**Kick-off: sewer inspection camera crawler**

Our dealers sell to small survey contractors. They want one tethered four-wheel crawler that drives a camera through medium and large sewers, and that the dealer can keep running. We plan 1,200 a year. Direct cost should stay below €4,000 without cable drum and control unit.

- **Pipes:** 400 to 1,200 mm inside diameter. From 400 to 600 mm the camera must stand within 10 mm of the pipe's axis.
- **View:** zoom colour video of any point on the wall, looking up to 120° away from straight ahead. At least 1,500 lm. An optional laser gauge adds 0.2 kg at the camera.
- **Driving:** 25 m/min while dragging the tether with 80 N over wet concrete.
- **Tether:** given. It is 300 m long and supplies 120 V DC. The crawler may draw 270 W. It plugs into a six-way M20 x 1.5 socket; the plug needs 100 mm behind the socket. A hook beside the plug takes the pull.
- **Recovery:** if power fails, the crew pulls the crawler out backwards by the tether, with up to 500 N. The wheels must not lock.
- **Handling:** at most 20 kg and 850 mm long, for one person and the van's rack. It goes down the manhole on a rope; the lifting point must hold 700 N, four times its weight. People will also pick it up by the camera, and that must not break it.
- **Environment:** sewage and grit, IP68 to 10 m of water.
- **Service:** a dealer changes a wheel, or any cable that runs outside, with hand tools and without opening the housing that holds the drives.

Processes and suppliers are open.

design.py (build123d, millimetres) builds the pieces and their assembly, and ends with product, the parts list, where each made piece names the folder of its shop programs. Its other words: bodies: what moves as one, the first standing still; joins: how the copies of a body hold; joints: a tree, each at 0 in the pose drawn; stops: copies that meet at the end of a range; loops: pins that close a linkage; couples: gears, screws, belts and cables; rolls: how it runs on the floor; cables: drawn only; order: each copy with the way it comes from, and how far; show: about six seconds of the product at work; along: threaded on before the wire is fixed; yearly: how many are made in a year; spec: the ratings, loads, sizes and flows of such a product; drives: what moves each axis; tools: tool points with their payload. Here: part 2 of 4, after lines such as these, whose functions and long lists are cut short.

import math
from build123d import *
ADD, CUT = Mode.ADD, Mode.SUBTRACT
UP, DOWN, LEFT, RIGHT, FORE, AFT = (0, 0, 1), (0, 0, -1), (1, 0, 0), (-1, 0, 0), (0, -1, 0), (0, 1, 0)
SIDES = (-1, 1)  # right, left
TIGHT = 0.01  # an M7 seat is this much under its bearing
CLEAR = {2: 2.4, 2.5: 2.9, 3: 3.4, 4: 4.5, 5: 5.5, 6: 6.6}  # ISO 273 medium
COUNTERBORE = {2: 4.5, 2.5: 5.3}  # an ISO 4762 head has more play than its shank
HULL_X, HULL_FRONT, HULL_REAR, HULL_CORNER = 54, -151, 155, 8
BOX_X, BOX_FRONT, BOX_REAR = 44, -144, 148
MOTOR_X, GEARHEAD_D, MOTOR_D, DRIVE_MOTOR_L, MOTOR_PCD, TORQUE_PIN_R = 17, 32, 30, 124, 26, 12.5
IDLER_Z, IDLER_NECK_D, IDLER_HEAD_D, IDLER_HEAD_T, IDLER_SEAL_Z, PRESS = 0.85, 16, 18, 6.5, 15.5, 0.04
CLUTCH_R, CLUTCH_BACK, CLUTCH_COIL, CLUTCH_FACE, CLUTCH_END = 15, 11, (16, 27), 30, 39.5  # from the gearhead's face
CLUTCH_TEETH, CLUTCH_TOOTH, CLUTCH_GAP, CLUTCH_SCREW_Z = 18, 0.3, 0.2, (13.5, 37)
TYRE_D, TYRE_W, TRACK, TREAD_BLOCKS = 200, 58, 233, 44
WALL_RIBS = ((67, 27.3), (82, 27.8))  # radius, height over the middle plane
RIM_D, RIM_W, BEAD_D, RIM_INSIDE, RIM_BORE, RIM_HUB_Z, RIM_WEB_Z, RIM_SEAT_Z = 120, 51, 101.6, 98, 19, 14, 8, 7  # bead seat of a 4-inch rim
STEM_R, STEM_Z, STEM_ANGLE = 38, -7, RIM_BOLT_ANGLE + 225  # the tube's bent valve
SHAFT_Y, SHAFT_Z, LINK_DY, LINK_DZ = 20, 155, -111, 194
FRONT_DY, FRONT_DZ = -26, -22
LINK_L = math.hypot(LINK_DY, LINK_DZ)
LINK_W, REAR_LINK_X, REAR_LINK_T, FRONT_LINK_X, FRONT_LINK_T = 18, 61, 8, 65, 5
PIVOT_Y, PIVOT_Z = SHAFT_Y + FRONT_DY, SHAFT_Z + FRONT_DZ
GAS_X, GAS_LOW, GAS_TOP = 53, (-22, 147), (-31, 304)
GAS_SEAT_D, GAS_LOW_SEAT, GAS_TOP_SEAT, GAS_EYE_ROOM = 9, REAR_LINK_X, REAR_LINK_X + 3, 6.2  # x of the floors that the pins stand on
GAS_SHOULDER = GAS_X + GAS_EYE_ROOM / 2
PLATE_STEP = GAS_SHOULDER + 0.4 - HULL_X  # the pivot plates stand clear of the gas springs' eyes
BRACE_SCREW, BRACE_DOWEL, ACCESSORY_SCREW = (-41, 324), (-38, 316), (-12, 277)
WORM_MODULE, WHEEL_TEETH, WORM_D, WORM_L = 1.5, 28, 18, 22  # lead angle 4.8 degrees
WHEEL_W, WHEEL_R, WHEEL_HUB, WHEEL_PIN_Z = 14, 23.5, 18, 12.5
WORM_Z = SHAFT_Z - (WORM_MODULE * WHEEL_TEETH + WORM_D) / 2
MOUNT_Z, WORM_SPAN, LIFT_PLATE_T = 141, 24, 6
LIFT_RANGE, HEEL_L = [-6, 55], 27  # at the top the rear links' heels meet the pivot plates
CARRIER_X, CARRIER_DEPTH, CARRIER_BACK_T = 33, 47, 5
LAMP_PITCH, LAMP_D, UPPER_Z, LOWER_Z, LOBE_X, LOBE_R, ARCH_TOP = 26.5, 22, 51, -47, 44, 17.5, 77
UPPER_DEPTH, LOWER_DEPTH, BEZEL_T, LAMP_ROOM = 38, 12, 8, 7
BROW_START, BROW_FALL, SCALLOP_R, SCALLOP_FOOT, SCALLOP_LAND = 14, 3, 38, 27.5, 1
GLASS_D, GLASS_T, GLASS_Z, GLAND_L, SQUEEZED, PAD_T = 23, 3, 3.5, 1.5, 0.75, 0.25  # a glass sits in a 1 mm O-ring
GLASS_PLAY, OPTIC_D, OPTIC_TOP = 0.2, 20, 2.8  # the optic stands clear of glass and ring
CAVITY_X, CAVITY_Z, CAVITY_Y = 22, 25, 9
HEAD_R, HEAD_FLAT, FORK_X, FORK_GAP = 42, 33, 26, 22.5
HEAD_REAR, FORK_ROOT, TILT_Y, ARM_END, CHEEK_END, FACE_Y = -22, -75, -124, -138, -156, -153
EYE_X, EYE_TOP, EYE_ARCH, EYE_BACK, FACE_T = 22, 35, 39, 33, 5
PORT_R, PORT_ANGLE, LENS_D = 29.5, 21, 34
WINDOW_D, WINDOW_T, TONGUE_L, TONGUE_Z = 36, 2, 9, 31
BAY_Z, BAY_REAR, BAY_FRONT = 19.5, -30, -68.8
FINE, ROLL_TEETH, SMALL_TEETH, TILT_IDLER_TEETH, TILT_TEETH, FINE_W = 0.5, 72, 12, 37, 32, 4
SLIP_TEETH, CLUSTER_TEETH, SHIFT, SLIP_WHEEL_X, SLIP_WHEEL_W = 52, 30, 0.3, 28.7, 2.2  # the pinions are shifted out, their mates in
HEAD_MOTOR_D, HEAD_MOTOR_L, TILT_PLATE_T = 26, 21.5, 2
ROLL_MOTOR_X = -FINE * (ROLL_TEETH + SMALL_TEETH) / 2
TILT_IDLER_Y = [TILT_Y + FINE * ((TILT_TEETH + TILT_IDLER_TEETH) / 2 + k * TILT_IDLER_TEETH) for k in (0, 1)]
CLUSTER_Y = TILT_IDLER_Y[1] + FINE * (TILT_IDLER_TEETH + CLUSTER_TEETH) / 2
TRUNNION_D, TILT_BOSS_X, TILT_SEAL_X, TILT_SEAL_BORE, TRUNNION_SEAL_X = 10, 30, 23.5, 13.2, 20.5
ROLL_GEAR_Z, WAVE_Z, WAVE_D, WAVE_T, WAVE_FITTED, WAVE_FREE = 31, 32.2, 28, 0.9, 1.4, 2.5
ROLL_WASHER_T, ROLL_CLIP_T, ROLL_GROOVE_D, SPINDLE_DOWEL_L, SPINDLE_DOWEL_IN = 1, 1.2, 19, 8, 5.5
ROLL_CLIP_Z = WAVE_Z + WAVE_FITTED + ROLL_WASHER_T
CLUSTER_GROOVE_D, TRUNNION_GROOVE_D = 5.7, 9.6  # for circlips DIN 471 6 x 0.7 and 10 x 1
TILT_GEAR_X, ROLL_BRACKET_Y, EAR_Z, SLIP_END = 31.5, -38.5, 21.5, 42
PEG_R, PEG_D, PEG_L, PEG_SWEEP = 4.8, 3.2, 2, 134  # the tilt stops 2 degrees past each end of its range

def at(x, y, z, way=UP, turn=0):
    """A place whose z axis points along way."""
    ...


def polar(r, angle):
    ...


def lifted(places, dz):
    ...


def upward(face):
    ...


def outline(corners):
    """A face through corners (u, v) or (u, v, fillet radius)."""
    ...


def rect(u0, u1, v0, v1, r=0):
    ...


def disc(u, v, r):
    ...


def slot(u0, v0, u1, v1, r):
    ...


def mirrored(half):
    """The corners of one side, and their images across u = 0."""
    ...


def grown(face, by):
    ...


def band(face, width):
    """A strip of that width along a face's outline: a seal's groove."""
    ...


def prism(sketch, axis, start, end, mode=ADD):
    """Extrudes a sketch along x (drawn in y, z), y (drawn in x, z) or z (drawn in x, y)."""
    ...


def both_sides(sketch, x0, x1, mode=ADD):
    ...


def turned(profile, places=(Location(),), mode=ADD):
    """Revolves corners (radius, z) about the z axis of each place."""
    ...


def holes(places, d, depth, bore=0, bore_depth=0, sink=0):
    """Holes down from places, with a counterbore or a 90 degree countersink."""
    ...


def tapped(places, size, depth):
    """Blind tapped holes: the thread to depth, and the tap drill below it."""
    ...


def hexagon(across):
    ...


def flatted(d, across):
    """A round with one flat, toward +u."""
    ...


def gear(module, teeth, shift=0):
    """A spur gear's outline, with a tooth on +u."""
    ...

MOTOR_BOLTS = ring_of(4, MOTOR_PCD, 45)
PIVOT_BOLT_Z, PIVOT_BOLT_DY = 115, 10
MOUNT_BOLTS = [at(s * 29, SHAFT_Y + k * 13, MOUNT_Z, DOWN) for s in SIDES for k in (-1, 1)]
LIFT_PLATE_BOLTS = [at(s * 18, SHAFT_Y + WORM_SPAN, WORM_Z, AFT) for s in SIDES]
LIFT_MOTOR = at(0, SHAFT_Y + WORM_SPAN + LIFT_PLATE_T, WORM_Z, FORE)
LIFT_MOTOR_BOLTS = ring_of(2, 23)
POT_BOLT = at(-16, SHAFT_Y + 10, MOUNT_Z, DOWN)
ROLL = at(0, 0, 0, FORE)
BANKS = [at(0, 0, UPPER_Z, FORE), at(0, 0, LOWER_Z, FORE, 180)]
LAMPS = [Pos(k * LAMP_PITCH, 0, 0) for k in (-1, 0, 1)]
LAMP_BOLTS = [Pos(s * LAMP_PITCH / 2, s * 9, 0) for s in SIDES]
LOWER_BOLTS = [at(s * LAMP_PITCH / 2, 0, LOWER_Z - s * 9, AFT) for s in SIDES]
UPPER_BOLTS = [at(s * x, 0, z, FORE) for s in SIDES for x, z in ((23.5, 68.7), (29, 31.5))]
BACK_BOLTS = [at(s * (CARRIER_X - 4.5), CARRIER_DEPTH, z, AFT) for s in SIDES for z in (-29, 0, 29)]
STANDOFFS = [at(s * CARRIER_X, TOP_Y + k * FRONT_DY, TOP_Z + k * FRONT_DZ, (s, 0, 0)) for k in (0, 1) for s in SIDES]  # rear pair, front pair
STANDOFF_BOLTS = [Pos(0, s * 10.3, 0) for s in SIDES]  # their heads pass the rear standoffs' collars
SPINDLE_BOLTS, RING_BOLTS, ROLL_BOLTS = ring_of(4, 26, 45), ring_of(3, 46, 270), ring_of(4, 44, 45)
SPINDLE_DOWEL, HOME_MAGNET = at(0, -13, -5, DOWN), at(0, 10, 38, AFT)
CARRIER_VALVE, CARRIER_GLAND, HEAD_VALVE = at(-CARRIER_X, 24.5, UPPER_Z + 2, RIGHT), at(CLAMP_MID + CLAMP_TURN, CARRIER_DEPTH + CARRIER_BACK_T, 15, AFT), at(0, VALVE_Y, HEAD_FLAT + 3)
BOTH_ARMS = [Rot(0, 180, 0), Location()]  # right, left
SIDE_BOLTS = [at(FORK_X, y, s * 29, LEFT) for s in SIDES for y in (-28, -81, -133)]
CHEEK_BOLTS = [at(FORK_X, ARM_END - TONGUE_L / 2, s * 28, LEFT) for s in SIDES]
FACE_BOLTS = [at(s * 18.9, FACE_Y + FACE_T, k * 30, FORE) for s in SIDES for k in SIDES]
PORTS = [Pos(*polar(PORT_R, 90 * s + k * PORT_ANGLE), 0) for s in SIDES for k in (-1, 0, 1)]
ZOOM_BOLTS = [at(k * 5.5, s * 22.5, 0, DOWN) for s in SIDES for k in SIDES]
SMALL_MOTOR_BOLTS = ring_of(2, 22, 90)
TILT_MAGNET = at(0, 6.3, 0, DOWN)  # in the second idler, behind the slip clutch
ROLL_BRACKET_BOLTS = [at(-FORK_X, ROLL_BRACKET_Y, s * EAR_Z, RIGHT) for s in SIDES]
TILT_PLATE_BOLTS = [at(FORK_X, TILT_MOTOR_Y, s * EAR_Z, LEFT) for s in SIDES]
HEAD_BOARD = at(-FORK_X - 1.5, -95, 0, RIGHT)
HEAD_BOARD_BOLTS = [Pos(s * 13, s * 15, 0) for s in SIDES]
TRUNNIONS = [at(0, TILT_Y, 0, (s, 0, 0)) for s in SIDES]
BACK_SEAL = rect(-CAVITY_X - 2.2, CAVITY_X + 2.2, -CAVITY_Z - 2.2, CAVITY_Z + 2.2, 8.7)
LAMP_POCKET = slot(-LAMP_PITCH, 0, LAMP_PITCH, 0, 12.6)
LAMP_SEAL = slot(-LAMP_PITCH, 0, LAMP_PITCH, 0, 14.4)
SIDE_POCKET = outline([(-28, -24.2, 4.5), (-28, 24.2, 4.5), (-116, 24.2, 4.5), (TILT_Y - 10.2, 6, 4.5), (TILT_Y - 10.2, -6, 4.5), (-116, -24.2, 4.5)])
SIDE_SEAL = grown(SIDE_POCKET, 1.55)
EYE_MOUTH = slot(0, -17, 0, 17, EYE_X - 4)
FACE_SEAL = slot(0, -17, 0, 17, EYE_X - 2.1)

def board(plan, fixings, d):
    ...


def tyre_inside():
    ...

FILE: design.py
def make_tyre():
    r, w, bead = TYRE_D / 2, TYRE_W / 2, RIM_W / 2 - 4
    side = [(BEAD_D / 2, bead), (RIM_D / 2 + 0.5, bead), (RIM_D / 2 + 1.5, bead + 4, 1), (75, w + 0.5, 30), (r - 8, w - 3.5, 7)]
    with BuildPart() as tyre:
        turned([*side, (r + 4.3, 0, 39), *((c[0], -c[1], *c[2:]) for c in reversed(side)), *tyre_inside()])
        for radius, z in WALL_RIBS:
            turned([(radius - 1.2, z - 0.6), (radius + 1.2, z - 0.6), (radius + 0.5, z + 0.7), (radius - 0.5, z + 0.7)], [Location(), Rot(180, 0, 0)])
        groove = [(3, -0.8), (10, -2.8), (15, -0.4), (w + 4, -1.8), (w + 4, 1.8), (15, 2.8), (10, 0.2), (3, 1.2)]
        lean = Pos(r - 2, 0, 0) * Rot(0, -21, 0)
        cutter = Solid.extrude(outline(groove).moved(lean * Location(Plane((0, 0, 0), x_dir=UP, z_dir=LEFT))), Vector(12, 0, 0))
        add([cutter.moved(Rot(0, 0, (k + half / 2) * 360 / TREAD_BLOCKS) * Rot(180 * half, 0, 0)) for k in range(TREAD_BLOCKS) for half in (0, 1)], mode=CUT)
    return tyre.part


def make_inner_tube():
    section = outline(tyre_inside())
    with BuildPart() as tube:
        revolve(Face(section.outer_wire(), [grown(section, -1.2).outer_wire()]).moved(Plane.XZ.location), Axis.Z)
    return tube.part


def make_tyre_valve():
    bend, tip = 6, -32
    with BuildPart() as valve:
        with BuildLine(Plane.XZ) as stem:
            FilletPolyline((BEAD_D / 2 + 0.2, STEM_Z), (STEM_R, STEM_Z), (STEM_R, tip), radius=bend)
        sweep(Face(Wire.make_circle(3, Plane(stem.line @ 0, z_dir=stem.line % 0))), stem.line)
        prism(disc(STEM_R, 0, 3.85), "z", tip, tip + 10)  # Schrader 8V1
    return valve.part


# ---------------------------------------------------------------- lift

SQUARE = 9


def make_lift_shaft():
    end = REAR_LINK_X + REAR_LINK_T - 0.3
    with BuildPart() as shaft:
        turned([(0, -end), (5.5, -end), (5.98, 0.5 - end), (5.98, end - 0.5), (5.5, end), (0, end)])
        for s in SIDES:
            prism(Face(disc(0, 0, 8).outer_wire(), [rect(*[k * (SQUARE - 0.04) / 2 for k in (-1, 1, -1, 1)]).outer_wire()]), "z", s * REAR_LINK_X, s * end, CUT)
        tapped([at(0, 0, s * end, (0, 0, s)) for s in SIDES], 5, 10)
        holes([at(0, 6, WHEEL_PIN_Z, AFT)], 5, 12)
    return shaft.part


WORM_LEAD, WORM_SCREW_Z = math.pi * WORM_MODULE, 14.5
WORM_TIP, WORM_ROOT = WORM_D / 2 + WORM_MODULE, WORM_D / 2 - 1.25 * WORM_MODULE
WORM_END = [(WORM_ROOT - 0.2, WORM_L / 2), (WORM_TIP, WORM_L / 2 - 2.5)]  # chamfered, so that the thread runs out blunt
WORM_GAP = WORM_LEAD / 2 + 0.1 - 2.5 * WORM_MODULE * math.tan(math.radians(20))  # at the root


def make_worm():
    """Single start, right hand; z points to the motor. Its journals take two 7900 angular contact bearings, face to face."""
    seat, body, end = WORM_SPAN - 6, 6.2, WORM_L / 2
    wide = WORM_GAP / 2 + (WORM_TIP + 0.2 - WORM_ROOT) * math.tan(math.radians(20))
    gap = outline([(WORM_ROOT, -WORM_GAP / 2), (WORM_TIP + 0.2, -wide), (WORM_TIP + 0.2, wide), (WORM_ROOT, WORM_GAP / 2)]).moved(Plane.XZ.location)
    one_turn = Solid.sweep(gap, Wire([Edge.make_helix(WORM_LEAD, WORM_LEAD, WORM_D / 2)]), is_frenet=True)
    with BuildPart() as worm:
        half = [(4.7, WORM_SPAN), (5, WORM_SPAN - 0.3), (5, seat), (body, seat), (body, end), *WORM_END]
        turned([(0, WORM_SPAN), *half, *((r, -z) for r, z in reversed(half)), (0, -WORM_SPAN)])
        for k in range(-3, 4):
            add(one_turn.moved(Pos(0, 0, (k - 0.5) * WORM_LEAD)), mode=CUT)
        holes([Pos(0, 0, WORM_SPAN)], 5, 13)
        holes([at(body, 0, WORM_SCREW_Z, LEFT)], 3, body - 1)
    return worm.part


def make_worm_bracket():
    front, rear, waist = SHAFT_Y - WORM_SPAN - 3, SHAFT_Y + WORM_SPAN, WORM_Z - 8
    with BuildPart() as bracket:
        prism(outline(mirrored([(5, WORM_Z - 13), (10, waist), (22, waist), (22, MOUNT_Z - 10), (34, MOUNT_Z - 10), (34, MOUNT_Z)])), "y", front, rear)
        holes([at(0, rear, WORM_Z, AFT)], 17, rear - front, 22, 2 * WORM_SPAN + 0.05)
        prism(rect(-WHEEL_W / 2 - 1, WHEEL_W / 2 + 1, SHAFT_Y - 21, SHAFT_Y + 21, 3.2), "z", MOUNT_Z - 3, MOUNT_Z, CUT)
        prism(rect(-WHEEL_W / 2 - 1, WHEEL_W / 2 + 1, SHAFT_Y - 18, SHAFT_Y + 18, 3.2), "z", WORM_Z + 4, MOUNT_Z, CUT)
        holes(lifted(MOUNT_BOLTS, 10), CLEAR[4], 10)
        holes(lifted([POT_BOLT], MOUNT_Z - waist), CLEAR[3], MOUNT_Z - waist, 6, MOUNT_Z - waist - 10)
        tapped(LIFT_PLATE_BOLTS, 4, 7.5)
    return bracket.part


def make_lift_motor_plate():
    y, t = SHAFT_Y + WORM_SPAN, LIFT_PLATE_T
    with BuildPart() as plate:
        prism(outline(mirrored([(4, WORM_Z - 12.5, 3), (13, WORM_Z - 7.5, 3), (22, WORM_Z - 5, 3), (22, MOUNT_Z, 3)])), "y", y, y + t)
        holes([LIFT_MOTOR * Pos(0, 0, t)], 13.5, t, 15.5, 0.8)  # it bears on the outer ring only
        holes([LIFT_MOTOR * p * Pos(0, 0, t) for p in LIFT_MOTOR_BOLTS], CLEAR[3], t, sink=6.8)
        holes(lifted(LIFT_PLATE_BOLTS, t), CLEAR[4], t)
    return plate.part


def sleeve(bore, outside, length):
    with BuildPart() as ring:
        turned([(bore / 2, 0), (outside / 2, 0), (outside / 2, length), (bore / 2, length)])
    return ring.part


def make_shaft_spacer():
    return sleeve(12.1, 23, REAR_LINK_X - BOX_X - 0.15)


def from_shaft(y, z):
    return y - SHAFT_Y, z - SHAFT_Z


def rear_link_plan():
    """Origin on the lift shaft. It is cranked to clear the front link, and notched at the gas spring; its heel's front edge stands upright at the top stop."""
    r = LINK_W / 2
    heel = [(*tuple(Vector(u, v).rotate(Axis.Z, -LIFT_RANGE[0]))[:2], fillet) for u, v, fillet in ((-r, 0, 0), (-r, -HEEL_L, 2), (2, -HEEL_L, 4))]
    along = Vector(LINK_DY, LINK_DZ) - Vector(*from_shaft(-43, 321))
    t = along.normalized() * r
    end = [Vector(LINK_DY, LINK_DZ) + t + Vector(t.Y, -t.X) * s for s in (1, -1)]
    return outline([*heel, (r, 0, r), (*from_shaft(27, 218), 6), (*from_shaft(-37, 328.5), 6), (end[0].X, end[0].Y, r - 0.5), (end[1].X, end[1].Y, r - 0.5),
                    (*from_shaft(-49.5, 314.5), 3), (*from_shaft(-38.5, 297), 2), (*from_shaft(-29, 295), 2), (*from_shaft(-27, 276), 3), (*from_shaft(9.5, 213), 3)])


def rear_link(s):
    """Both are cut from one blank; the gas pin's seat and the brace's dowel are in the inner face."""
    spot = lambda p: at(*from_shaft(*p), REAR_LINK_T * (s < 0), (0, 0, -s))
    with BuildPart() as link:
        prism(rear_link_plan(), "z", 0, REAR_LINK_T)
        prism(rect(-SQUARE / 2, SQUARE / 2, -SQUARE / 2, SQUARE / 2), "z", 0, REAR_LINK_T, CUT)
        holes([Pos(LINK_DY, LINK_DZ, REAR_LINK_T)], 10, REAR_LINK_T)
        holes([spot(GAS_TOP), spot(BRACE_SCREW)], CLEAR[4], REAR_LINK_T)
        holes([spot(GAS_TOP)], GAS_SEAT_D, GAS_TOP_SEAT - REAR_LINK_X, sink=GAS_SEAT_D + 0.6)
        holes([spot(BRACE_DOWEL)], 3, 6.8)
        holes([spot(ACCESSORY_SCREW)], 4, REAR_LINK_T)
    return link.part


def make_right_rear_link():
    return rear_link(-1)


def make_left_rear_link():
    return rear_link(1)


def make_front_link():
    with BuildPart() as link:
        prism(slot(0, 0, LINK_L, 0, LINK_W / 2), "z", 0, FRONT_LINK_T)
        holes([Pos(x, 0, FRONT_LINK_T) for x in (0, LINK_L)], 10, FRONT_LINK_T)
    return link.part


BRACE_LEAN = math.degrees(math.atan2(BRACE_DOWEL[0] - BRACE_SCREW[0], BRACE_SCREW[1] - BRACE_DOWEL[1]))
BRACE_PITCH = math.dist(BRACE_SCREW, BRACE_DOWEL)


def make_brace():
    """Origin on its screws' axis; its ends step back for the gas springs' eyes."""
    with BuildPart() as brace:
        prism(outline(mirrored([(GAS_X - 9, -22, 2), (GAS_X - 9, -12, 3.2), (REAR_LINK_X, -12), (REAR_LINK_X, 4)])), "y", -4, 4)
        tapped([at(s * REAR_LINK_X, 0, 0, (s, 0, 0)) for s in SIDES], 4, 9.5)
        holes([at(s * REAR_LINK_X, 0, -BRACE_PITCH, (s, 0, 0)) for s in SIDES], 3, 7)
    return brace.part


def pivot_plate(s):
    """Carries a front link's pin and a gas spring's foot; its rear edge stops the rising lift. Origin on the hull's side, on the pin's axis."""
    low, gas = PIVOT_BOLT_Z - PIVOT_Z, (GAS_LOW[0] - PIVOT_Y, GAS_LOW[1] - PIVOT_Z)
    thick, stop = FRONT_LINK_X - HULL_X - 0.3, -FRONT_DY - LINK_W / 2
    with BuildPart() as plate:
        prism(outline([(-16, low - 6, 4), (stop, low - 6, 4), (stop, 3, 2), (7, 8, 5), (gas[0] + 4, gas[1] + 7, 5), (gas[0] - 8, gas[1] + 7, 6), (gas[0] - 7, gas[1] - 6, 5), (-16, 0, 5)]), "x", 0, s * thick)
        prism(rect(-30, 20, 6.5, 30), "x", 0, s * PLATE_STEP, CUT)
        holes([at(0, 0, 0, (-s, 0, 0))], 7.97, thick, 10.5, 1.5)
        holes([at(s * thick, k * PIVOT_BOLT_DY, low, (s, 0, 0)) for k in (-1, 1)], CLEAR[4], thick, 8, 4.7)
        holes([at(s * thick, *gas, (s, 0, 0))], CLEAR[4], thick, sink=9)
        holes([at(s * PLATE_STEP, *gas, (-s, 0, 0))], GAS_SEAT_D, GAS_LOW_SEAT - HULL_X - PLATE_STEP, sink=GAS_SEAT_D + 0.6)
    return plate.part


def make_right_pivot_plate():
    return pivot_plate(-1)


def make_left_pivot_plate():
    return pivot_plate(1)


def journal(start, thick):
    """An 8 mm journal for a link and its flanged bush, with a groove for an E-clip DIN 6799 6."""
    z = start + thick + 1.1
    return [(3.99, start), (3.99, z), (3, z), (3, z + 0.75), (3.99, z + 0.75), (3.99, z + 2.2), (3.6, z + 2.6), (0, z + 2.6)]


def make_pivot_pin():
    """Its head is caught between the plate and the hull."""
    start = FRONT_LINK_X - HULL_X
    with BuildPart() as pin:
        turned([(0, 0.2), (5, 0.2), (5, 1.5), (4, 1.5), (4, start - 0.3), *journal(start, FRONT_LINK_T)])
    return pin.part


PILOT_L = 6.5  # a standoff's pilot in the carrier


def standoff(post, start, thick):
    with BuildPart() as piece:
        turned([(0, -PILOT_L), (3.6, -PILOT_L), (3.99, 0.4 - PILOT_L), (3.99, 0), (14.5, 0), (14.5, 6), (5.5, 6), *post, *journal(start, thick)])
        prism(Face(disc(0, 0, 15).outer_wire(), [rect(-5.5, 5.5, -14, 14, 4).outer_wire()]), "z", 0, 6, CUT)
        holes(lifted(STANDOFF_BOLTS, 6), CLEAR[4], 6)
    return piece.part


def make_rear_standoff():
    end = REAR_LINK_X - CARRIER_X - 0.1
    return standoff([(5.5, end - 10), (6.5, end - 10), (6.5, end), (3.99, end)], end + 0.1, REAR_LINK_T)


def make_front_standoff():
    end = FRONT_LINK_X - CARRIER_X - 0.1
    return standoff([(5.5, end), (3.99, end)], end + 0.1, FRONT_LINK_T)


def gas_pin(seat):
    """Its body stands in a bored seat, and an M4 screw draws it to the floor; two flats hold it meanwhile. An E-clip DIN 6799 5 keeps the gas spring's eye. z = 0 on the floor, z inward."""
    r, body = GAS_SEAT_D / 2 - 0.015, seat - GAS_SHOULDER
    clip = body + GAS_EYE_ROOM
    end = clip + 4.5
    with BuildPart() as pin:
        turned([(0, 0), (r - 0.3, 0), (r, 0.3), (r, body), (2.97, body), (2.97, clip), (2.5, clip), (2.5, clip + 0.75), (2.97, clip + 0.75), (2.97, end - 0.3), (2.67, end), (0, end)])
        tapped([at(0, 0, 0, DOWN)], 4, 8.2)
        prism([rect(s * 2.5, s * 5, -5, 5) for s in SIDES], "z", end - 2.5, end, CUT)  # 5 across flats
    return pin.part


def make_lower_gas_pin():
    return gas_pin(GAS_LOW_SEAT)


def make_upper_gas_pin():
    return gas_pin(GAS_TOP_SEAT)


# ---------------------------------------------------------------- carrier


def arch():
    """The upper lobe's outline above the lamps' line, from right to left."""
    c, top = Vector(LAMP_PITCH, UPPER_Z), Vector(0, ARCH_TOP)
    rise = ARCH_TOP - UPPER_Z
    r = (LAMP_PITCH**2 + rise**2 - LOBE_R**2) / (2 * (rise - LOBE_R))
    join = c + (c - Vector(0, ARCH_TOP - r)).normalized() * LOBE_R
    ends = [Edge.make_three_point_arc(*((s * p.X, p.Y) for p in (c + Vector(LOBE_R, 0), c + Vector(*polar(LOBE_R, 30)), join))) for s in SIDES]
    return upward(Face(Wire([*ends, Edge.make_three_point_arc(join, top, (-join.X, join.Y)), Edge.make_line((-LOBE_X, UPPER_Z), (LOBE_X, UPPER_Z))])))


def lobe(z):
    return slot(-LAMP_PITCH, z, LAMP_PITCH, z, LOBE_R)


def blended(face, r):
    """The face with its inside corners at the waist rounded."""
    face = face.faces()[0]
    return face.fillet_2d(r, [v for v in face.vertices() if abs(abs(v.X) - CARRIER_X) < 0.01 and abs(v.Y) > 20 and abs(v.Y) < 40 and (v.Y > 30 or v.Y < 0)])


def make_carrier():
    front = blended(arch() + lobe(UPPER_Z) + rect(-CARRIER_X, CARRIER_X, LOWER_Z, UPPER_Z) + lobe(LOWER_Z), 5.5)
    low = LOWER_Z - LOBE_R - 1
    with BuildPart() as carrier:
        prism(front, "y", 0, CARRIER_DEPTH)
        prism(outline([(-1, low), (30, low, 14), (CARRIER_DEPTH - 3, -42, 20), (CARRIER_DEPTH - 3, -34.5), (CARRIER_DEPTH, -34.5), (CARRIER_DEPTH, 33), (UPPER_DEPTH, 33), (UPPER_DEPTH, 80), (-1, 80)]), "x", -50, 50, Mode.INTERSECT)
        both_sides(rect(LOWER_DEPTH, 50, -70, 0), CARRIER_X, 50, CUT)
        both_sides(outline([(16, 64, 2.2), (33, 64, 2.2), (33, 45), (50, 45), (50, 20), (24, 20), (24, 38), (16, 38, 2.2)]), CARRIER_X, 50, CUT)
        prism(rect(-CAVITY_X, CAVITY_X, -CAVITY_Z, CAVITY_Z, 6.5), "y", CAVITY_Y, CARRIER_DEPTH, CUT)
        prism(band(BACK_SEAL, 2), "y", CARRIER_DEPTH - 1.1, CARRIER_DEPTH, CUT)
        for z in (UPPER_Z, LOWER_Z):
            prism(LAMP_POCKET.moved(Pos(0, z)), "y", 0, LAMP_ROOM, CUT)
            prism(band(LAMP_SEAL, 1.6).moved(Pos(0, z)), "y", 0, 0.75, CUT)
        holes([ROLL], 14, CAVITY_Y)
        holes([ROLL], 36, 5, sink=37.8)
        holes([ROLL * p * Pos(0, 0, -5) for p in SPINDLE_BOLTS], CLEAR[3], CAVITY_Y - 5)
        holes([ROLL * Pos(SPINDLE_DOWEL.position)], 3.1, SPINDLE_DOWEL_L - SPINDLE_DOWEL_IN + 0.3, sink=3.9)  # blind, so that the dowel is captive
        holes([p * Pos(0, 0, CARRIER_DEPTH) for p in LOWER_BOLTS], 2.7, CARRIER_DEPTH - LAMP_ROOM, 5, CARRIER_DEPTH - 12)  # close holes for self-sealing screws
        holes([CARRIER_VALVE], 7, 11, 8, 9)
        holes([CARRIER_VALVE], 4, CARRIER_X + 2)
        holes([FILL_WAY], FILL_WAY_D, FILL_WAY_L)
        holes(WIRE_WAYS, WIRE_WAY_D, WIRE_WAY_L, WIRE_SPOT_D, WIRE_SPOT_L)
        holes(STANDOFFS, 8, PILOT_L + 1)
        tapped([ROLL * p for p in RING_BOLTS] + BACK_BOLTS, 3, 6)
        tapped([s * p for s in STANDOFFS for p in STANDOFF_BOLTS], 4, 7)
        tapped(UPPER_BOLTS, 2.5, 5.5)
        tapped([b * p * Pos(0, 0, -LAMP_ROOM) for b in BANKS for p in LAMP_BOLTS], 2.5, 5.5)
    return carrier.part


WIRE_WAY_D, WIRE_WAY_L, WIRE_LEAN = 5, 38, 38  # from each lamp pocket into the cavity
WIRE_SPOT_D, WIRE_SPOT_L = 6, 6.5  # a spot face, on which the drill starts square
WIRE_WAYS = [at(0, LAMP_ROOM - 3, z - s * 5, (0, *polar(-1, -s * WIRE_LEAN))) for s, z in ((1, UPPER_Z), (-1, LOWER_Z))]
FILL_WAY_D, FILL_WAY_L, FILL_LEAN = 3.5, 23, 25  # from the upper wire way's mouth, behind the pad, up into the valve's drilling
FILL_WAY = at(0, CARRIER_VALVE.position.Y, CARRIER_VALVE.position.Z, (0, *polar(-1, FILL_LEAN))) * Pos(0, 0, FILL_WAY_L - 0.5)


def make_carrier_back():
    y = CARRIER_DEPTH + CARRIER_BACK_T
    with BuildPart() as back:
        prism(rect(-CARRIER_X, CARRIER_X, -33, 33, 2), "y", CARRIER_DEPTH, y)
        holes(lifted(BACK_BOLTS, CARRIER_BACK_T), CLEAR[3], CARRIER_BACK_T, sink=6.8)
        holes([CARRIER_GLAND], 12, CARRIER_BACK_T)
    return back.part


GLASS_BORE = GLASS_D + 2 * SQUEEZED


def lamp_seats():
    """From the back: the bore for the glass ring and the O-ring, the glass's seat, and the lip that keeps it in."""
    mouths = [p * Rot(180, 0, 0) for p in LAMPS]
    holes(lifted(LAMPS, BEZEL_T), LAMP_D - 1, BEZEL_T, sink=LAMP_D + 1)
    holes(mouths, GLASS_D + 0.25, GLASS_Z + GLASS_T)
    holes(mouths, GLASS_BORE, GLASS_Z + GLAND_L, sink=GLASS_BORE + 0.8)


def make_glass_ring():
    """Pressed in flush with the bezel's back. It closes the O-ring's groove and takes the water's 42 N from the glass, which it doesn't clamp."""
    bore, r, top = (LAMP_D - 1) / 2, (GLASS_BORE + PRESS) / 2, GLASS_Z - GLASS_PLAY
    with BuildPart() as ring:
        turned([(bore, 0), (r, 0), (r, top - 0.4), (r - 0.15, top), (bore, top)])
    return ring.part


def make_upper_bezel():
    """z = 0 on the carrier's face, origin at the middle lamp. Its brow slopes back to the arch, and its skirt is scalloped round the head's neck."""
    skirt = outline([(-CARRIER_X, 28, 2), (CARRIER_X, 28, 2), (CARRIER_X, UPPER_Z), (-CARRIER_X, UPPER_Z)])
    boss = upward(grown((arch() + lobe(UPPER_Z)).faces()[0], -1)).moved(Pos(0, -UPPER_Z))
    with BuildPart() as bezel:
        prism(blended(arch() + lobe(UPPER_Z) + skirt, 5.5).moved(Pos(0, -UPPER_Z)), "z", 0, BEZEL_T / 2)
        turned([(0, SCALLOP_LAND), (SCALLOP_FOOT, SCALLOP_LAND), (SCALLOP_R, BEZEL_T / 2), (0, BEZEL_T / 2)], [Pos(0, -UPPER_Z, 0)], CUT)
        prism(boss, "z", 0, BEZEL_T / 2)
        extrude(boss.moved(Pos(0, 0, BEZEL_T / 2)), amount=BEZEL_T / 2, taper=30)
        prism(outline([(BROW_START, BEZEL_T), (ARCH_TOP - UPPER_Z, BEZEL_T), (ARCH_TOP - UPPER_Z, BEZEL_T - BROW_FALL)]), "x", -LOBE_X, LOBE_X, CUT)
        lamp_seats()
        holes([Pos(p.position.X, p.position.Z - UPPER_Z, BEZEL_T) for p in UPPER_BOLTS], CLEAR[2.5], BEZEL_T, COUNTERBORE[2.5], BEZEL_T - 2)
    return bezel.part


def make_lower_bezel():
    with BuildPart() as bezel:
        prism(lobe(0), "z", 0, BEZEL_T)
        chamfer(bezel.edges().group_by(Axis.Z)[-1], 3)
        lamp_seats()
        tapped([at(p.position.X, p.position.Z - LOWER_Z, 0, DOWN) for p in LOWER_BOLTS], 2.5, 5)
    return bezel.part


LAMP_BOARD_R, VENT_D, VENT_Y = 12.2, 1.6, -5.3
LAMP_BOARD_HOLES = [(p.position.X, s * p.position.Y) for p in LAMP_BOLTS for s in SIDES]  # two pass the lower bezel's screws


def make_lamp_board():
    """A vent over the wire way lets the gas fill into the lamp pocket."""
    return board(slot(-LAMP_PITCH, 0, LAMP_PITCH, 0, LAMP_BOARD_R) - disc(0, VENT_Y, VENT_D / 2), LAMP_BOARD_HOLES, 2.7)


def make_socket_ring():
    """Shields the roll seal."""
    with BuildPart() as ring:
        turned([(18.2, 0), (27, 0), (27, 5.5), (26.5, 6), (19, 6), (18.2, 5.2)])
        holes(lifted(RING_BOLTS, 6), CLEAR[3], 6, 6, 3.2)
    return ring.part


# ---------------------------------------------------------------- head


def make_spindle():
    """Fixed to the carrier, z forward: spigot, hardened seal track, two 6804 seats, gear seat, groove for a circlip DIN 471 20 x 1.2. A slip ring sits in its bore.
    A dowel clocks it, so that the magnet in its nose, the roll's zero, stands at the top."""
    groove, flank = ROLL_GROOVE_D / 2, ROLL_CLIP_Z + ROLL_CLIP_T
    with BuildPart() as spindle:
        turned([(6.25, -5), (17.5, -5), (17.98, -4.5), (17.98, -3.5), (16.88, -3.5), (16.88, -1.5), (17.98, -1.5), (17.98, 4.5), (11, 4.5), (11, 12.2), (10.7, 13), (10, 13),
                (10, flank - 1.3), (groove, flank - 1.3), (groove, flank), (10, flank), (10, 39.5), (9.5, 40), (6.25, 40)])
        tapped([at(p.position.X, p.position.Y, -5, DOWN) for p in SPINDLE_BOLTS], 3, 7)
        holes([SPINDLE_DOWEL], 3, SPINDLE_DOWEL_IN + 1)
        holes([HOME_MAGNET], 2.1, 1.1)
    return spindle.part


def make_roll_housing():
    face, seat = -HEAD_REAR, (32 - TIGHT) / 2
    with BuildPart() as housing:
        turned([(16.4, 5), (17.6, 5), (17.9, 5.3), (17.9, 7), (18.5, 7), (19, 7.5), (19, face - 5), (24.5, face - 5), (25, face - 4.5), (25, face), (18.98, face), (18.98, face + 2.5), (17.88, face + 2.5), (17.88, face + 4.5), (18.98, face + 4.5), (18.98, 29.5), (18.5, 30), (16.3, 30), (seat, 29.7), (seat, 23), (14.25, 23), (14.25, 20), (seat, 20), (seat, 5.4)])
        holes(lifted(ROLL_BOLTS, face), CLEAR[3], 5)
    return housing.part


def make_roll_spacer():
    """Between the inner rings, as wide as the rib between the outer ones: the wave spring's force passes no ball."""
    return sleeve(20.1, 23, 3)


def fine_gear(teeth, bore, shift=0, width=FINE_W):
    with BuildPart() as wheel:
        prism(gear(FINE, teeth, shift), "z", 0, width)
        prism(bore, "z", 0, width, CUT)
    return wheel.part


def make_roll_gear():
    """A wave spring in its recess, behind a washer and a circlip, presses it with 200 N, so that it slips at 0.9 N m; 0.2 more or less in the stack makes that 0.75 to 1.07."""
    top = FINE_W + 0.5
    with BuildPart() as wheel:
        prism(gear(FINE, ROLL_TEETH, -SHIFT), "z", 0, top)
        turned([(0, -1), (11.5, -1), (11.5, -0.5), (16, -0.5), (16, 0), (0, 0)])
        holes([Pos(0, 0, top)], 20.04, top + 1, WAVE_D + 0.6, ROLL_GEAR_Z + top - WAVE_Z)
    return wheel.part


PINION_BORE = flatted(3.05, 2.55)  # for the gearhead's 3 mm D-shaft


def make_head_pinion():
    return fine_gear(SMALL_TEETH, PINION_BORE, SHIFT)


def make_tilt_idler():
    with BuildPart() as wheel:
        prism(gear(FINE, TILT_IDLER_TEETH), "z", 0, FINE_W)
        holes([Pos(0, 0, FINE_W)], 3.05, FINE_W)
        holes([TILT_MAGNET], 2.1, 1.1)
    return wheel.part


SLIP_WHEEL_Z, DISC_FITTED, DISC_FREE = SLIP_WHEEL_X - TILT_GEAR_X, 0.6, 0.85
CLUSTER_CLIP_Z = SLIP_WHEEL_Z - DISC_FITTED - 0.7

def make_cluster_gear():
    """The slip wheel turns on its hub; a disc spring behind a circlip presses it to the collar with 290 N."""
    end, collar, clip, groove = FORK_X + 0.1 - TILT_GEAR_X, SLIP_WHEEL_Z + SLIP_WHEEL_W, CLUSTER_CLIP_Z, CLUSTER_GROOVE_D / 2
    with BuildPart() as wheel:
        prism(gear(FINE, CLUSTER_TEETH), "z", 0, FINE_W)
        turned([(0, end), (2.7, end), (2.98, end + 0.3), (2.98, clip), (groove, clip), (groove, clip + 0.75), (2.98, clip + 0.75), (2.98, collar), (6.5, collar), (6.5, 0), (0, 0)])
        holes([Pos(0, 0, FINE_W)], 3.05, FINE_W - end)
    return wheel.part


def make_slip_wheel():
    return fine_gear(SLIP_TEETH, disc(0, 0, 3), -SHIFT, SLIP_WHEEL_W)


EYE_INSIDE, GEAR_TIP_D, HOLLOW_SEAT_D, TRUNNION_FLAT = EYE_X - 4, 9, 11.97, 3.5
TRUNNION_NECK = EYE_INSIDE + 1.5
TRUNNION_HOLE = (disc(0, 0, GEAR_TIP_D / 2) & rect(-TRUNNION_FLAT - 0.02, TRUNNION_FLAT + 0.02, -5, 5)).faces()[0]


def trunnion_seat(r, bore):
    """Where a trunnion passes the tilt housing's wall, with the groove of its O-ring."""
    floor, low, high = bore / 2 - SQUEEZED, TRUNNION_SEAL_X - 0.65, TRUNNION_SEAL_X + 0.65
    return [(r, low), (floor, low), (floor, high), (r, high)]


def make_gear_trunnion():
    """It goes in from outside. Two flats drive the tilt housing, and an E-clip DIN 6799 6 keeps it there."""
    face, r, tip, clip = TILT_GEAR_X + FINE_W, TRUNNION_D / 2 - 0.01, GEAR_TIP_D / 2 - 0.02, EYE_INSIDE - 0.75
    with BuildPart() as piece:
        turned([(0, clip - 0.9), (tip - 0.3, clip - 0.9), (tip, clip - 0.6), (tip, clip), (3, clip), (3, EYE_INSIDE), (tip, EYE_INSIDE), *trunnion_seat(tip, GEAR_TIP_D),
                (tip, EYE_X), (r, EYE_X + 1.2), (r, TILT_BOSS_X), (5.7, TILT_BOSS_X), (5.7, TILT_GEAR_X), (0, TILT_GEAR_X)])
        prism([rect(s * TRUNNION_FLAT, s * 5, -5, 5) for s in SIDES], "z", 0, TRUNNION_NECK, CUT)
        prism(gear(FINE, TILT_TEETH), "z", TILT_GEAR_X, face)
        prism(disc(-PEG_R, 0, PEG_D / 2), "z", face, face + PEG_L)
    return piece.part


def make_hollow_trunnion():
    """It is lightly pressed in from inside, up to its sunk head; a circlip DIN 471 10 x 1 keeps it. The camera lead's plug passes its flared bore."""
    r, seat, groove, clip, end = TRUNNION_D / 2 - 0.01, HOLLOW_SEAT_D / 2 + 0.015, TRUNNION_GROOVE_D / 2, TILT_BOSS_X, TILT_BOSS_X + 2.4
    with BuildPart() as piece:
        turned([(5, EYE_INSIDE), (seat + 0.95, EYE_INSIDE), (seat, EYE_INSIDE + 0.95), *trunnion_seat(seat, HOLLOW_SEAT_D), (seat, EYE_X), (r, EYE_X),
                (r, clip), (groove, clip), (groove, clip + 1.1), (r, clip + 1.1), (r, end - 0.7), (r - 0.4, end), (3.75, end), (3.75, EYE_INSIDE + 1.25)])
    return piece.part


def tongue(play=0):
    """The end of an arm, which a cheek covers and is screwed to."""
    y, z = ARM_END - TONGUE_L - play, TONGUE_Z + play
    return outline([(ARM_END, -z), (ARM_END, z), (y, z, 2.1 + play), (y, -z, 2.1 + play)])


def make_fork():
    bevel = 7
    with BuildPart() as fork:
        prism(rect(-FORK_X, FORK_X, -HEAD_FLAT, HEAD_FLAT), "y", ARM_END, HEAD_REAR)
        both_sides(tongue(), FORK_GAP, FORK_X)
        root = [(FORK_ROOT, HEAD_FLAT - bevel), (FORK_ROOT + bevel, HEAD_FLAT), (ARM_END, HEAD_FLAT)]
        prism(outline(root + [(y, -z) for y, z in reversed(root)]), "x", -FORK_GAP, FORK_GAP, CUT)
        turned([(0, -3), (11.5, -3), (8.5, 0), (0, 0)], [HEAD_VALVE])
        both_sides(disc(TILT_Y, 0, 9.7), FORK_X, TILT_BOSS_X)
        prism([disc(y, 0, 3) for y in TILT_IDLER_Y], "x", FORK_X, TILT_GEAR_X - 0.1)
        prism([disc((HEAD_BOARD * p).position.Y, (HEAD_BOARD * p).position.Z, 2.5) for p in HEAD_BOARD_BOLTS], "x", HEAD_BOARD.position.X, -FORK_X)
        prism(rect(BAY_FRONT, BAY_REAR, -BAY_Z, BAY_Z, 4.5), "x", -FORK_X, FORK_X, CUT)
        holes([at(0, HEAD_REAR, 0, AFT)], 38, 14, sink=39)
        holes(lifted(TRUNNIONS, TILT_BOSS_X), TRUNNION_D + 0.2, TILT_BOSS_X - FORK_GAP, TILT_SEAL_BORE, TILT_BOSS_X - TILT_SEAL_X)
        holes(lifted(TRUNNIONS, TILT_BOSS_X), 15 - TIGHT, TILT_BOSS_X - FORK_X + 0.4, sink=15.6)  # a washer closes the X-ring's groove; a shim keeps it off the 6700 bearing's inner ring
        holes([at(TILT_GEAR_X - 0.1, y, 0, LEFT) for y in TILT_IDLER_Y], 3, 6)
        holes([at(FORK_X, CLUSTER_Y, 0, LEFT)], 3, 7)
        holes([HEAD_VALVE], 8, HEAD_FLAT + 3 - BAY_Z)
        tapped([ROLL * p * Pos(0, 0, -HEAD_REAR) * Rot(180, 0, 0) for p in ROLL_BOLTS], 3, 6)
        tapped([arm * p for arm in BOTH_ARMS for p in SIDE_BOLTS if p.position.Y > FORK_ROOT] + ROLL_BRACKET_BOLTS + TILT_PLATE_BOLTS, 2, 4.5)
        holes([arm * p for arm in BOTH_ARMS for p in SIDE_BOLTS + CHEEK_BOLTS if p.position.Y < FORK_ROOT], 2, FORK_X - FORK_GAP)
        tapped([HEAD_BOARD * p for p in HEAD_BOARD_BOLTS], 2, 3.4)
    return fork.part


def peg_way():
    """The arc that the tilt stop's peg runs in."""
    w, a = PEG_D / 2 + 0.25, 180 - PEG_SWEEP
    ends = [Edge.make_three_point_arc(polar(PEG_R - w, s * a), Vector(polar(PEG_R, s * a)) + polar(w, s * (a - 90)), polar(PEG_R + w, s * a)) for s in SIDES]
    return upward(Face(Wire([*ends, *(Edge.make_three_point_arc(polar(r, a), (-r, 0), polar(r, -a)) for r in (PEG_R - w, PEG_R + w))])))


def make_side_cover():
    floor = TILT_GEAR_X + FINE_W + 0.3
    with BuildPart() as cover:
        prism(disc(0, 0, HEAD_R) & rect(FORK_X, HEAD_R, -HEAD_FLAT + 0.5, HEAD_FLAT - 0.5), "y", ARM_END, HEAD_REAR)
        prism(SIDE_POCKET, "x", FORK_X, 32.5, CUT)
        prism(outline([(-37, -14.5, 4.5), (-37, 14.5, 4.5), (TILT_Y - 1.7, 14.5, 4.5), (TILT_Y - 10.2, 6, 4.5), (TILT_Y - 10.2, -6, 4.5), (TILT_Y - 1.7, -14.5, 4.5)]), "x", 32.5, floor, CUT)
        prism(peg_way().moved(Pos(TILT_Y, 0)), "x", floor, floor + PEG_L, CUT)
        prism(band(SIDE_SEAL, 1.6), "x", FORK_X, FORK_X + 0.75, CUT)
        holes(lifted(SIDE_BOLTS, 10), CLEAR[2], 10, 4.2, 8.3)
    return cover.part


def make_cheek():
    with BuildPart() as cheek:
        turned([(0, -ARM_END), (HEAD_R, -ARM_END), (HEAD_R, -CHEEK_END, 5), (0, -CHEEK_END)], [ROLL])
        prism(rect(FORK_GAP + 0.5, HEAD_R + 1, -HEAD_FLAT, HEAD_FLAT), "y", CHEEK_END, ARM_END, Mode.INTERSECT)
        prism(tongue(0.1), "x", FORK_GAP, FORK_X, CUT)
        holes(lifted(CHEEK_BOLTS, 10), CLEAR[2], 10, 4.2, 7.5)
    return cheek.part


def face_plan():
    return disc(0, 0, EYE_ARCH) & rect(-EYE_X, EYE_X, -50, 50)


def make_tilt_housing():
    front, back = FACE_Y + FACE_T, TILT_Y + EYE_BACK
    with BuildPart() as housing:
        prism(rect(-EYE_X, EYE_X, -EYE_TOP, EYE_TOP, 3), "y", front + 7, back)
        prism(face_plan(), "y", front, front + 7)
        for s in SIDES:
            prism(rect(-13, 13, front + 14, back - 7, 3.2), "z", s * (EYE_TOP - 1), s * EYE_TOP, CUT)
        prism(EYE_MOUTH, "y", front, front + 5, CUT)
        prism(slot(0, -13, 0, 13, EYE_X - 4), "y", front + 5, back - 3, CUT)
        prism(band(FACE_SEAL, 1.6), "y", front, front + 0.75, CUT)
        holes([at(-EYE_INSIDE, TILT_Y, 0, LEFT)], HOLLOW_SEAT_D, 4, sink=HOLLOW_SEAT_D + 2)
        holes(lifted(TRUNNIONS[1:], EYE_X), GEAR_TIP_D, EYE_X - TRUNNION_NECK, sink=GEAR_TIP_D + 1)
        prism(TRUNNION_HOLE.moved(Pos(TILT_Y, 0)), "x", EYE_X - 4, EYE_X, CUT)
        tapped(FACE_BOLTS, 2, 4.5)
    return housing.part


def make_faceplate():
    """z = 0 on the housing, z forward."""
    with BuildPart() as plate:
        prism(face_plan(), "z", 0, FACE_T)
        turned([(0, 0), (LENS_D / 2, 0), (LENS_D / 2, WINDOW_T + 0.6), (EYE_X - 0.7, FACE_T), (0, FACE_T)], mode=CUT)
        holes([at(0, 0, 0, DOWN)], WINDOW_D + 0.25, WINDOW_T, WINDOW_D + 2 * SQUEEZED, GLAND_L)
        holes(lifted(PORTS, FACE_T), 6.5, FACE_T, 9, 3.5)
        holes([Pos(p.position.X, p.position.Z, FACE_T) for p in FACE_BOLTS], CLEAR[2], FACE_T, COUNTERBORE[2], 2.4)
        tapped(ZOOM_BOLTS, 2, 3.2)
    return plate.part


def make_window_ring():
    """Backs the window against the water and closes its O-ring's groove; the zoom block's bracket holds it."""
    with BuildPart() as ring:
        prism(disc(0, 0, 19.2) & rect(0.2 - EYE_INSIDE, EYE_INSIDE - 0.2, -20, 20), "z", -1.5, 0)
        holes([Location()], 31.6, 1.5)
    return ring.part


def face_board_plan():
    return disc(0, 17, EYE_X - 4.4) & rect(-20, 20, 19.5, 40)


FACE_BOARD_HOLES = [(p.position.X, p.position.Y) for p in ZOOM_BOLTS if p.position.Y > 0]


def make_face_board():
    return board(face_board_plan(), FACE_BOARD_HOLES, 2.2)


HEAD_BOARD_L, HEAD_BOARD_W = 34, 38
HEAD_PLUGS = {"slip ring": 13.3, "roll motor": 2.9, "tilt motor": -7, "camera": -11, "home switches": 7.5}  # z along the board's edges


def make_head_board():
    return board(rect(-HEAD_BOARD_L / 2, HEAD_BOARD_L / 2, -HEAD_BOARD_W / 2, HEAD_BOARD_W / 2), [(p.position.X, p.position.Y) for p in HEAD_BOARD_BOLTS], 2.2)


def make_roll_bracket():
    """Origin on the motor's face; x points into the fork."""
    seat = -FORK_X - ROLL_MOTOR_X
    with BuildPart() as bracket:
        prism(outline([(seat - 3, -EAR_Z - 2.2), (seat, -EAR_Z - 2.2), (seat, -14.5, 1.6), (7.5, -14.5, 2), (7.5, 14.5, 2), (seat, 14.5, 1.6), (seat, EAR_Z + 2.2), (seat - 3, EAR_Z + 2.2)]), "z", 0, 5)
        holes([Pos(0, 0, 5)], 6, 5)
        holes(lifted(SMALL_MOTOR_BOLTS, 5), CLEAR[2], 5, 4.2, 2.2)
        holes([at(seat - 3, s * EAR_Z, 2.5, RIGHT) for s in SIDES], CLEAR[2], 3)
    return bracket.part


def make_tilt_motor_plate():
    """It slides 0.2 each way on its screws. The mesh is set at assembly: the pinion is pushed up to the slip wheel over a 0.05 foil, then the screws are tightened."""
    t = TILT_PLATE_T
    with BuildPart() as plate:
        prism(rect(-7, 7, -EAR_Z - 2.2, EAR_Z + 2.2, 2), "z", 0, t)
        holes([Pos(0, 0, t)], 6, t)
        holes(lifted(SMALL_MOTOR_BOLTS, t) + [Pos(0, s * EAR_Z, t) for s in SIDES], CLEAR[2], t)
    return plate.part


# ---------------------------------------------------------------- bought parts

CAP = {2: (3.8, 1.5), 2.5: (4.5, 2), 3: (5.5, 2.5), 4: (7, 3), 5: (8.5, 4), 6: (10, 5)}  # ISO 4762: head, key
BUTTON = {3: (5.7, 1.65, 2), 4: (7.6, 2.2, 2.5), 5: (9.5, 2.75, 3), 6: (10.5, 3.3, 4)}  # ISO 7380: head, height, key
SUNK = {3: (6.72, 1.86, 2), 4: (8.96, 2.48, 2.5)}  # ISO 10642


def screw(d, length, kind=CAP):
    if kind is CAP:
        (head, key), top = CAP[d], d
        shape = [(d / 2, 0), (head / 2, 0), (head / 2, 0.9 * d), (head / 2 - 0.1 * d, d), (0, d)]
    elif kind is BUTTON:
        head, top, key = BUTTON[d]
        shape = [(d / 2, 0), (head / 2, 0), (head / 2, 0.15 * top), (0.4 * head, 0.65 * top), (0.22 * head, top), (0, top)]
    else:
        (head, cone, key), top = SUNK[d], 0
        shape = [(d / 2, -cone), (head / 2, 0), (0, 0)]
    with BuildPart() as piece:
        turned([(0, -length), (0.38 * d, -length), (d / 2, 0.12 * d - length), *shape])
        prism(hexagon(key), "z", top - 0.45 * d, top, CUT)
    return piece.part


def rod(d, length):
    with BuildPart() as piece:
        prism(disc(0, 0, d / 2), "z", 0, length)
    return piece.part


def spring_pin(d, length):
    """ISO 8752."""
    r = d / 2 + 0.04
    with BuildPart() as pin:
        turned([(0.3 * d, 0), (r - 0.2, 0), (r, 0.6), (r, length - 0.6), (r - 0.2, length), (0.3 * d, length)])
        prism(rect(0, d, -0.15, 0.15), "z", 0, length, CUT)
    return pin.part


def bearing(bore, outside, width):
    """Inner and outer ring."""
    split = bore + 0.32 * (outside - bore)
    return sleeve(bore, split, width), sleeve(split + 0.5, outside, width)


def lip_seal(bore, outside, width):
    """Its open side, which faces the pressure, is at z = 0."""
    with BuildPart() as seal:
        turned([(bore / 2, 0), (bore / 2 + 1, 0), (bore / 2 + 1, width - 1.2), (outside / 2 - 0.8, width - 1.2), (outside / 2 - 0.8, 0), (outside / 2, 0), (outside / 2, width), (bore / 2 + 0.4, width), (bore / 2, 1)])
    return seal.part


def twin_lip_seal(bore, outside, width):
    """Two sprung lips back to back in one case: it holds from either side."""
    a, b, w = bore / 2, outside / 2, width / 2
    half = [(a, w - 1), (a, w), (a + 1, w), (a + 1, 0.6), (b - 0.8, 0.6), (b - 0.8, w), (b, w)]
    with BuildPart() as seal:
        turned([(a + 0.4, 0), *half, *((r, -z) for r, z in reversed(half))])
    return seal.part


def x_ring(bore, cord):
    """Four lobes: it holds from either side."""
    middle, h = (bore + cord) / 2, cord / 2
    with BuildPart() as ring:
        turned([(middle + u * h, v * h) for u, v in ((-1, -1), (0, -0.7), (1, -1), (0.7, 0), (1, 1), (0, 0.7), (-1, 1), (-0.7, 0))])
    return ring.part


def o_ring(bore, cord):
    with BuildPart() as ring:
        Torus((bore + cord) / 2, cord / 2)
    return ring.part


def laid_ring(line, cord):
    """An O-ring laid along a groove's middle line; z = 0 is the groove's floor."""
    path = line.outer_wire().moved(Pos(0, 0, cord / 2))
    with BuildPart() as ring:
        add(Solid.sweep(Face(Wire.make_circle(cord / 2, Plane(path @ 0, z_dir=path % 0))), path))
    return ring.part


def key(size, length):
    """DIN 6885 A, along z from 0, standing on x = 0."""
    with BuildPart() as piece:
        prism(slot(0, size / 2, 0, length - size / 2, size / 2), "x", 0, size)
    return piece.part


def make_nut():
    with BuildPart() as nut:
        prism(hexagon(10), "z", 0, 5.2)
        turned([(3, 0), (5, 0), (5.8, 0.5), (5.8, 4.7), (5, 5.2), (3, 5.2)], mode=Mode.INTERSECT)
        turned([(3, 5.2), (4.7, 5.2), (4.7, 6.3), (4, 7), (3, 7)])
    return nut.part


def make_set_screw():
    with BuildPart() as piece:
        prism(disc(0, 0, 1.5), "z", -4, 0)
        prism(hexagon(1.5), "z", -1.5, 0, CUT)
    return piece.part


def e_clip(groove=6, outside=12):
    """DIN 6799."""
    r, mouth = groove / 2, groove / 2 - 0.4
    with BuildPart() as clip:
        prism(disc(0, 0, outside / 2), "z", 0, 0.7)
        prism([disc(0, 0, r), outline([(0, -mouth), (r, -mouth), (r + 4, -r - 1), (r + 4, r + 1), (r, mouth), (0, mouth)])], "z", 0, 0.7, CUT)
    return clip.part


def circlip(bore, thick, ear=0.31):
    """DIN 471, seated in a groove of that diameter. ear: the lugs' radius, as a part of the groove's."""
    r = bore / 2
    lugs = lambda out, size: [disc(-(out + ear) * r, s * (ear + 0.09) * r, size * r) for s in SIDES]
    with BuildPart() as clip:
        prism([disc(0.05 * r, 0, (0.96 + ear) * r), *lugs(0.91, ear)], "z", 0, thick)
        prism([disc(0, 0, r), rect(-2 * r, 0, -0.1 * r, 0.1 * r), *lugs(0.94, ear / 2)], "z", 0, thick, CUT)
    return clip.part


def make_disc_spring():
    """At its free height, its rim up."""
    with BuildPart() as spring:
        turned([(3.1, 0), (6.25, DISC_FREE - 0.5), (6.25, DISC_FREE), (3.1, 0.5)])
    return spring.part


def make_wave_washer():
    rise = (WAVE_FITTED + 0.3 - WAVE_T) / 2
    rims = [Edge.make_spline([(*polar(d / 2, a), rise * (1 - math.cos(math.radians(3 * a))) - 0.3) for a in range(0, 360, 15)], periodic=True) for d in (21, WAVE_D)]
    with BuildPart() as washer:
        add(Solid.extrude(Face.make_surface_from_curves(*rims), Vector(0, 0, WAVE_T)))
    return washer.part


def flanged_bush(length):
    with BuildPart() as bush:
        turned([(4.02, -length), (5, -length), (5, 0), (7.5, 0), (7.5, 1), (4.02, 1)])
    return bush.part


def hex_post(length):
    with BuildPart() as post:
        prism(hexagon(5.5), "z", 0, length)
        prism(disc(0, 0, 1.5), "z", -8, 0)
        holes([Pos(0, 0, length)], 3, 8)
    return post.part


def motor_case(profile, shaft, bolts, size, depth):
    with BuildPart() as case:
        turned([(0, profile[0][1]), *profile, (0, profile[-1][1])])
        holes([Pos(0, 0, profile[0][1])], shaft + 0.1, profile[0][1] + 2 * shaft + 0.1)
        holes(bolts, size, depth)
    return case.part


def motor_shaft(d, length, flat=0):
    with BuildPart() as shaft:
        prism(disc(0, 0, d / 2), "z", -2 * d, length)
        if flat:
            prism(rect(flat - d / 2, d, -d, d), "z", 2, length, CUT)
    return shaft.part


def make_drive_motor():
    """Three-stage planetary gearhead, brushless motor, Hall sensor cap."""
    head, r = GEARHEAD_D / 2, MOTOR_D / 2
    return motor_case([(9.97, 3), (9.97, 0), (head, 0), (head, -53), (r, -53), (r, -119), (r - 1, -119), (r - 1, -DRIVE_MOTOR_L)], 8, MOTOR_BOLTS, 3, 7)


def make_lift_motor():
    return motor_case([(6.7, 2), (6.7, 0), (14, 0), (14, -32), (13, -32), (13, -34), (13.8, -34), (13.8, -72), (6, -72), (6, -75)], 5, LIFT_MOTOR_BOLTS, 3, 6.5)


def make_head_motor():
    """A flat gearmotor, with spur gears and encoder in its case."""
    r = HEAD_MOTOR_D / 2
    return motor_case([(2.95, 1), (2.95, 0), (r, 0), (r, -19), (r - 1, -19), (r - 1, -HEAD_MOTOR_L)], 3, SMALL_MOTOR_BOLTS, 2, 4.5)


def make_clutch_field():
    """It rides on the rotor; two torque pins keep it from turning."""
    rear, front = CLUTCH_COIL
    with BuildPart() as field:
        turned([(8.1, rear), (CLUTCH_R, rear), (CLUTCH_R, front), (8.1, front)])
        prism([disc(0, s * TORQUE_PIN_R, 1.45) for s in SIDES], "z", 6.5, rear)
    return field.part


CLUTCH_HUB_R, CLUTCH_ROOT, CLUTCH_BORE = 9, CLUTCH_FACE - CLUTCH_TOOTH, flatted(8.02, 7.02)
CLUTCH_SCREWS = [at(CLUTCH_HUB_R, 0, z, LEFT) for z in CLUTCH_SCREW_Z]


def clutch_teeth(phase):
    step = 360 / CLUTCH_TEETH
    tooth = outline([polar(r, s * 0.24 * step) for r, s in ((CLUTCH_R - 2, -1), (CLUTCH_R - 0.1, -1), (CLUTCH_R - 0.1, 1), (CLUTCH_R - 2, 1))])
    prism([tooth.moved(Rot(0, 0, (k + phase) * step)) for k in range(CLUTCH_TEETH)], "z", CLUTCH_ROOT, CLUTCH_FACE)


def make_clutch_rotor():
    """On the gearhead's shaft alone. With the coil off it is slid up to a 0.2 feeler gauge between the tips of the teeth, and locked by its set screw."""
    rear, front = CLUTCH_COIL[0] - 0.3, CLUTCH_COIL[1] + 0.3
    with BuildPart() as rotor:
        turned([(0, CLUTCH_BACK), (CLUTCH_HUB_R, CLUTCH_BACK), (CLUTCH_HUB_R, rear), (8, rear), (8, front), (CLUTCH_R, front), (CLUTCH_R, CLUTCH_ROOT), (0, CLUTCH_ROOT)])
        clutch_teeth(0)
        prism(CLUTCH_BORE, "z", CLUTCH_BACK, CLUTCH_FACE, CUT)
        holes(CLUTCH_SCREWS[:1], 3, 7)
    return rotor.part


def make_clutch_armature():
    """On the pinion shaft alone, engaged. Without power its leaf spring draws the toothed plate back to the hub's flange, and the wheels run free."""
    plate = CLUTCH_FACE + 2.5
    flange = plate + CLUTCH_TOOTH + CLUTCH_GAP
    with BuildPart() as armature:
        turned([(0, CLUTCH_FACE), (CLUTCH_R, CLUTCH_FACE), (CLUTCH_R, plate), (CLUTCH_HUB_R, plate), (CLUTCH_HUB_R, flange), (CLUTCH_R - 1, flange), (CLUTCH_R - 1, flange + 1.5),
                (CLUTCH_HUB_R, flange + 1.5), (CLUTCH_HUB_R, CLUTCH_END), (0, CLUTCH_END)])
        clutch_teeth(0.5)
        prism(CLUTCH_BORE, "z", CLUTCH_FACE, CLUTCH_END, CUT)
        holes(CLUTCH_SCREWS[1:], 3, 7)
    return armature.part


def worm_wheel_gap(z):
    """The section of a tooth gap at that height, as a hob of the worm's shape rolls it out."""
    centre, pitch, hob = SHAFT_Z - WORM_Z, WORM_MODULE * WHEEL_TEETH / 2, WORM_TIP + WORM_MODULE / 4
    root = centre - math.sqrt(hob**2 - z**2)

    def corner(r, s):
        cut = []
        for a in range(-40, 41):
            x, y = polar(r, a)
            if (reach := math.hypot(centre - x, z)) < hob + 0.01:
                thread = WORM_LEAD * math.atan2(z, centre - x) / math.tau + s * (WORM_LEAD / 4 + 0.02 - (reach - WORM_D / 2) * math.tan(math.radians(20)))
                cut.append(s * (a - math.degrees((y - thread) / pitch)))
        return *polar(r, s * max(cut)), z

    right, left = ([corner(root + k * (WHEEL_R + 0.2 - root) / 6, s) for k in range(7)] for s in SIDES)
    return Wire([Edge.make_spline(right), Edge.make_line(right[-1], left[-1]), Edge.make_spline(left[::-1]), Edge.make_line(left[0], right[0])])


def make_worm_wheel():
    """Throated: its tips and gaps follow the worm round, so that the flanks touch along lines."""
    half = WHEEL_W / 2
    gap = Solid.make_loft([worm_wheel_gap(k * (half + 0.2) / 3) for k in range(-3, 4)])
    with BuildPart() as wheel:
        prism(disc(0, 0, WHEEL_R), "z", -half, half)
        Torus(SHAFT_Z - WORM_Z, WORM_D / 2 - WORM_MODULE, mode=CUT)
        add([gap.moved(Rot(0, 0, (k + 0.5) * 360 / WHEEL_TEETH)) for k in range(WHEEL_TEETH)], mode=CUT)
        prism(disc(0, 0, 11), "z", half, WHEEL_HUB)
        prism(disc(0, 0, 6), "z", -half, WHEEL_HUB, CUT)
        holes([at(0, 11, WHEEL_PIN_Z, AFT)], 5, 22)
    return wheel.part
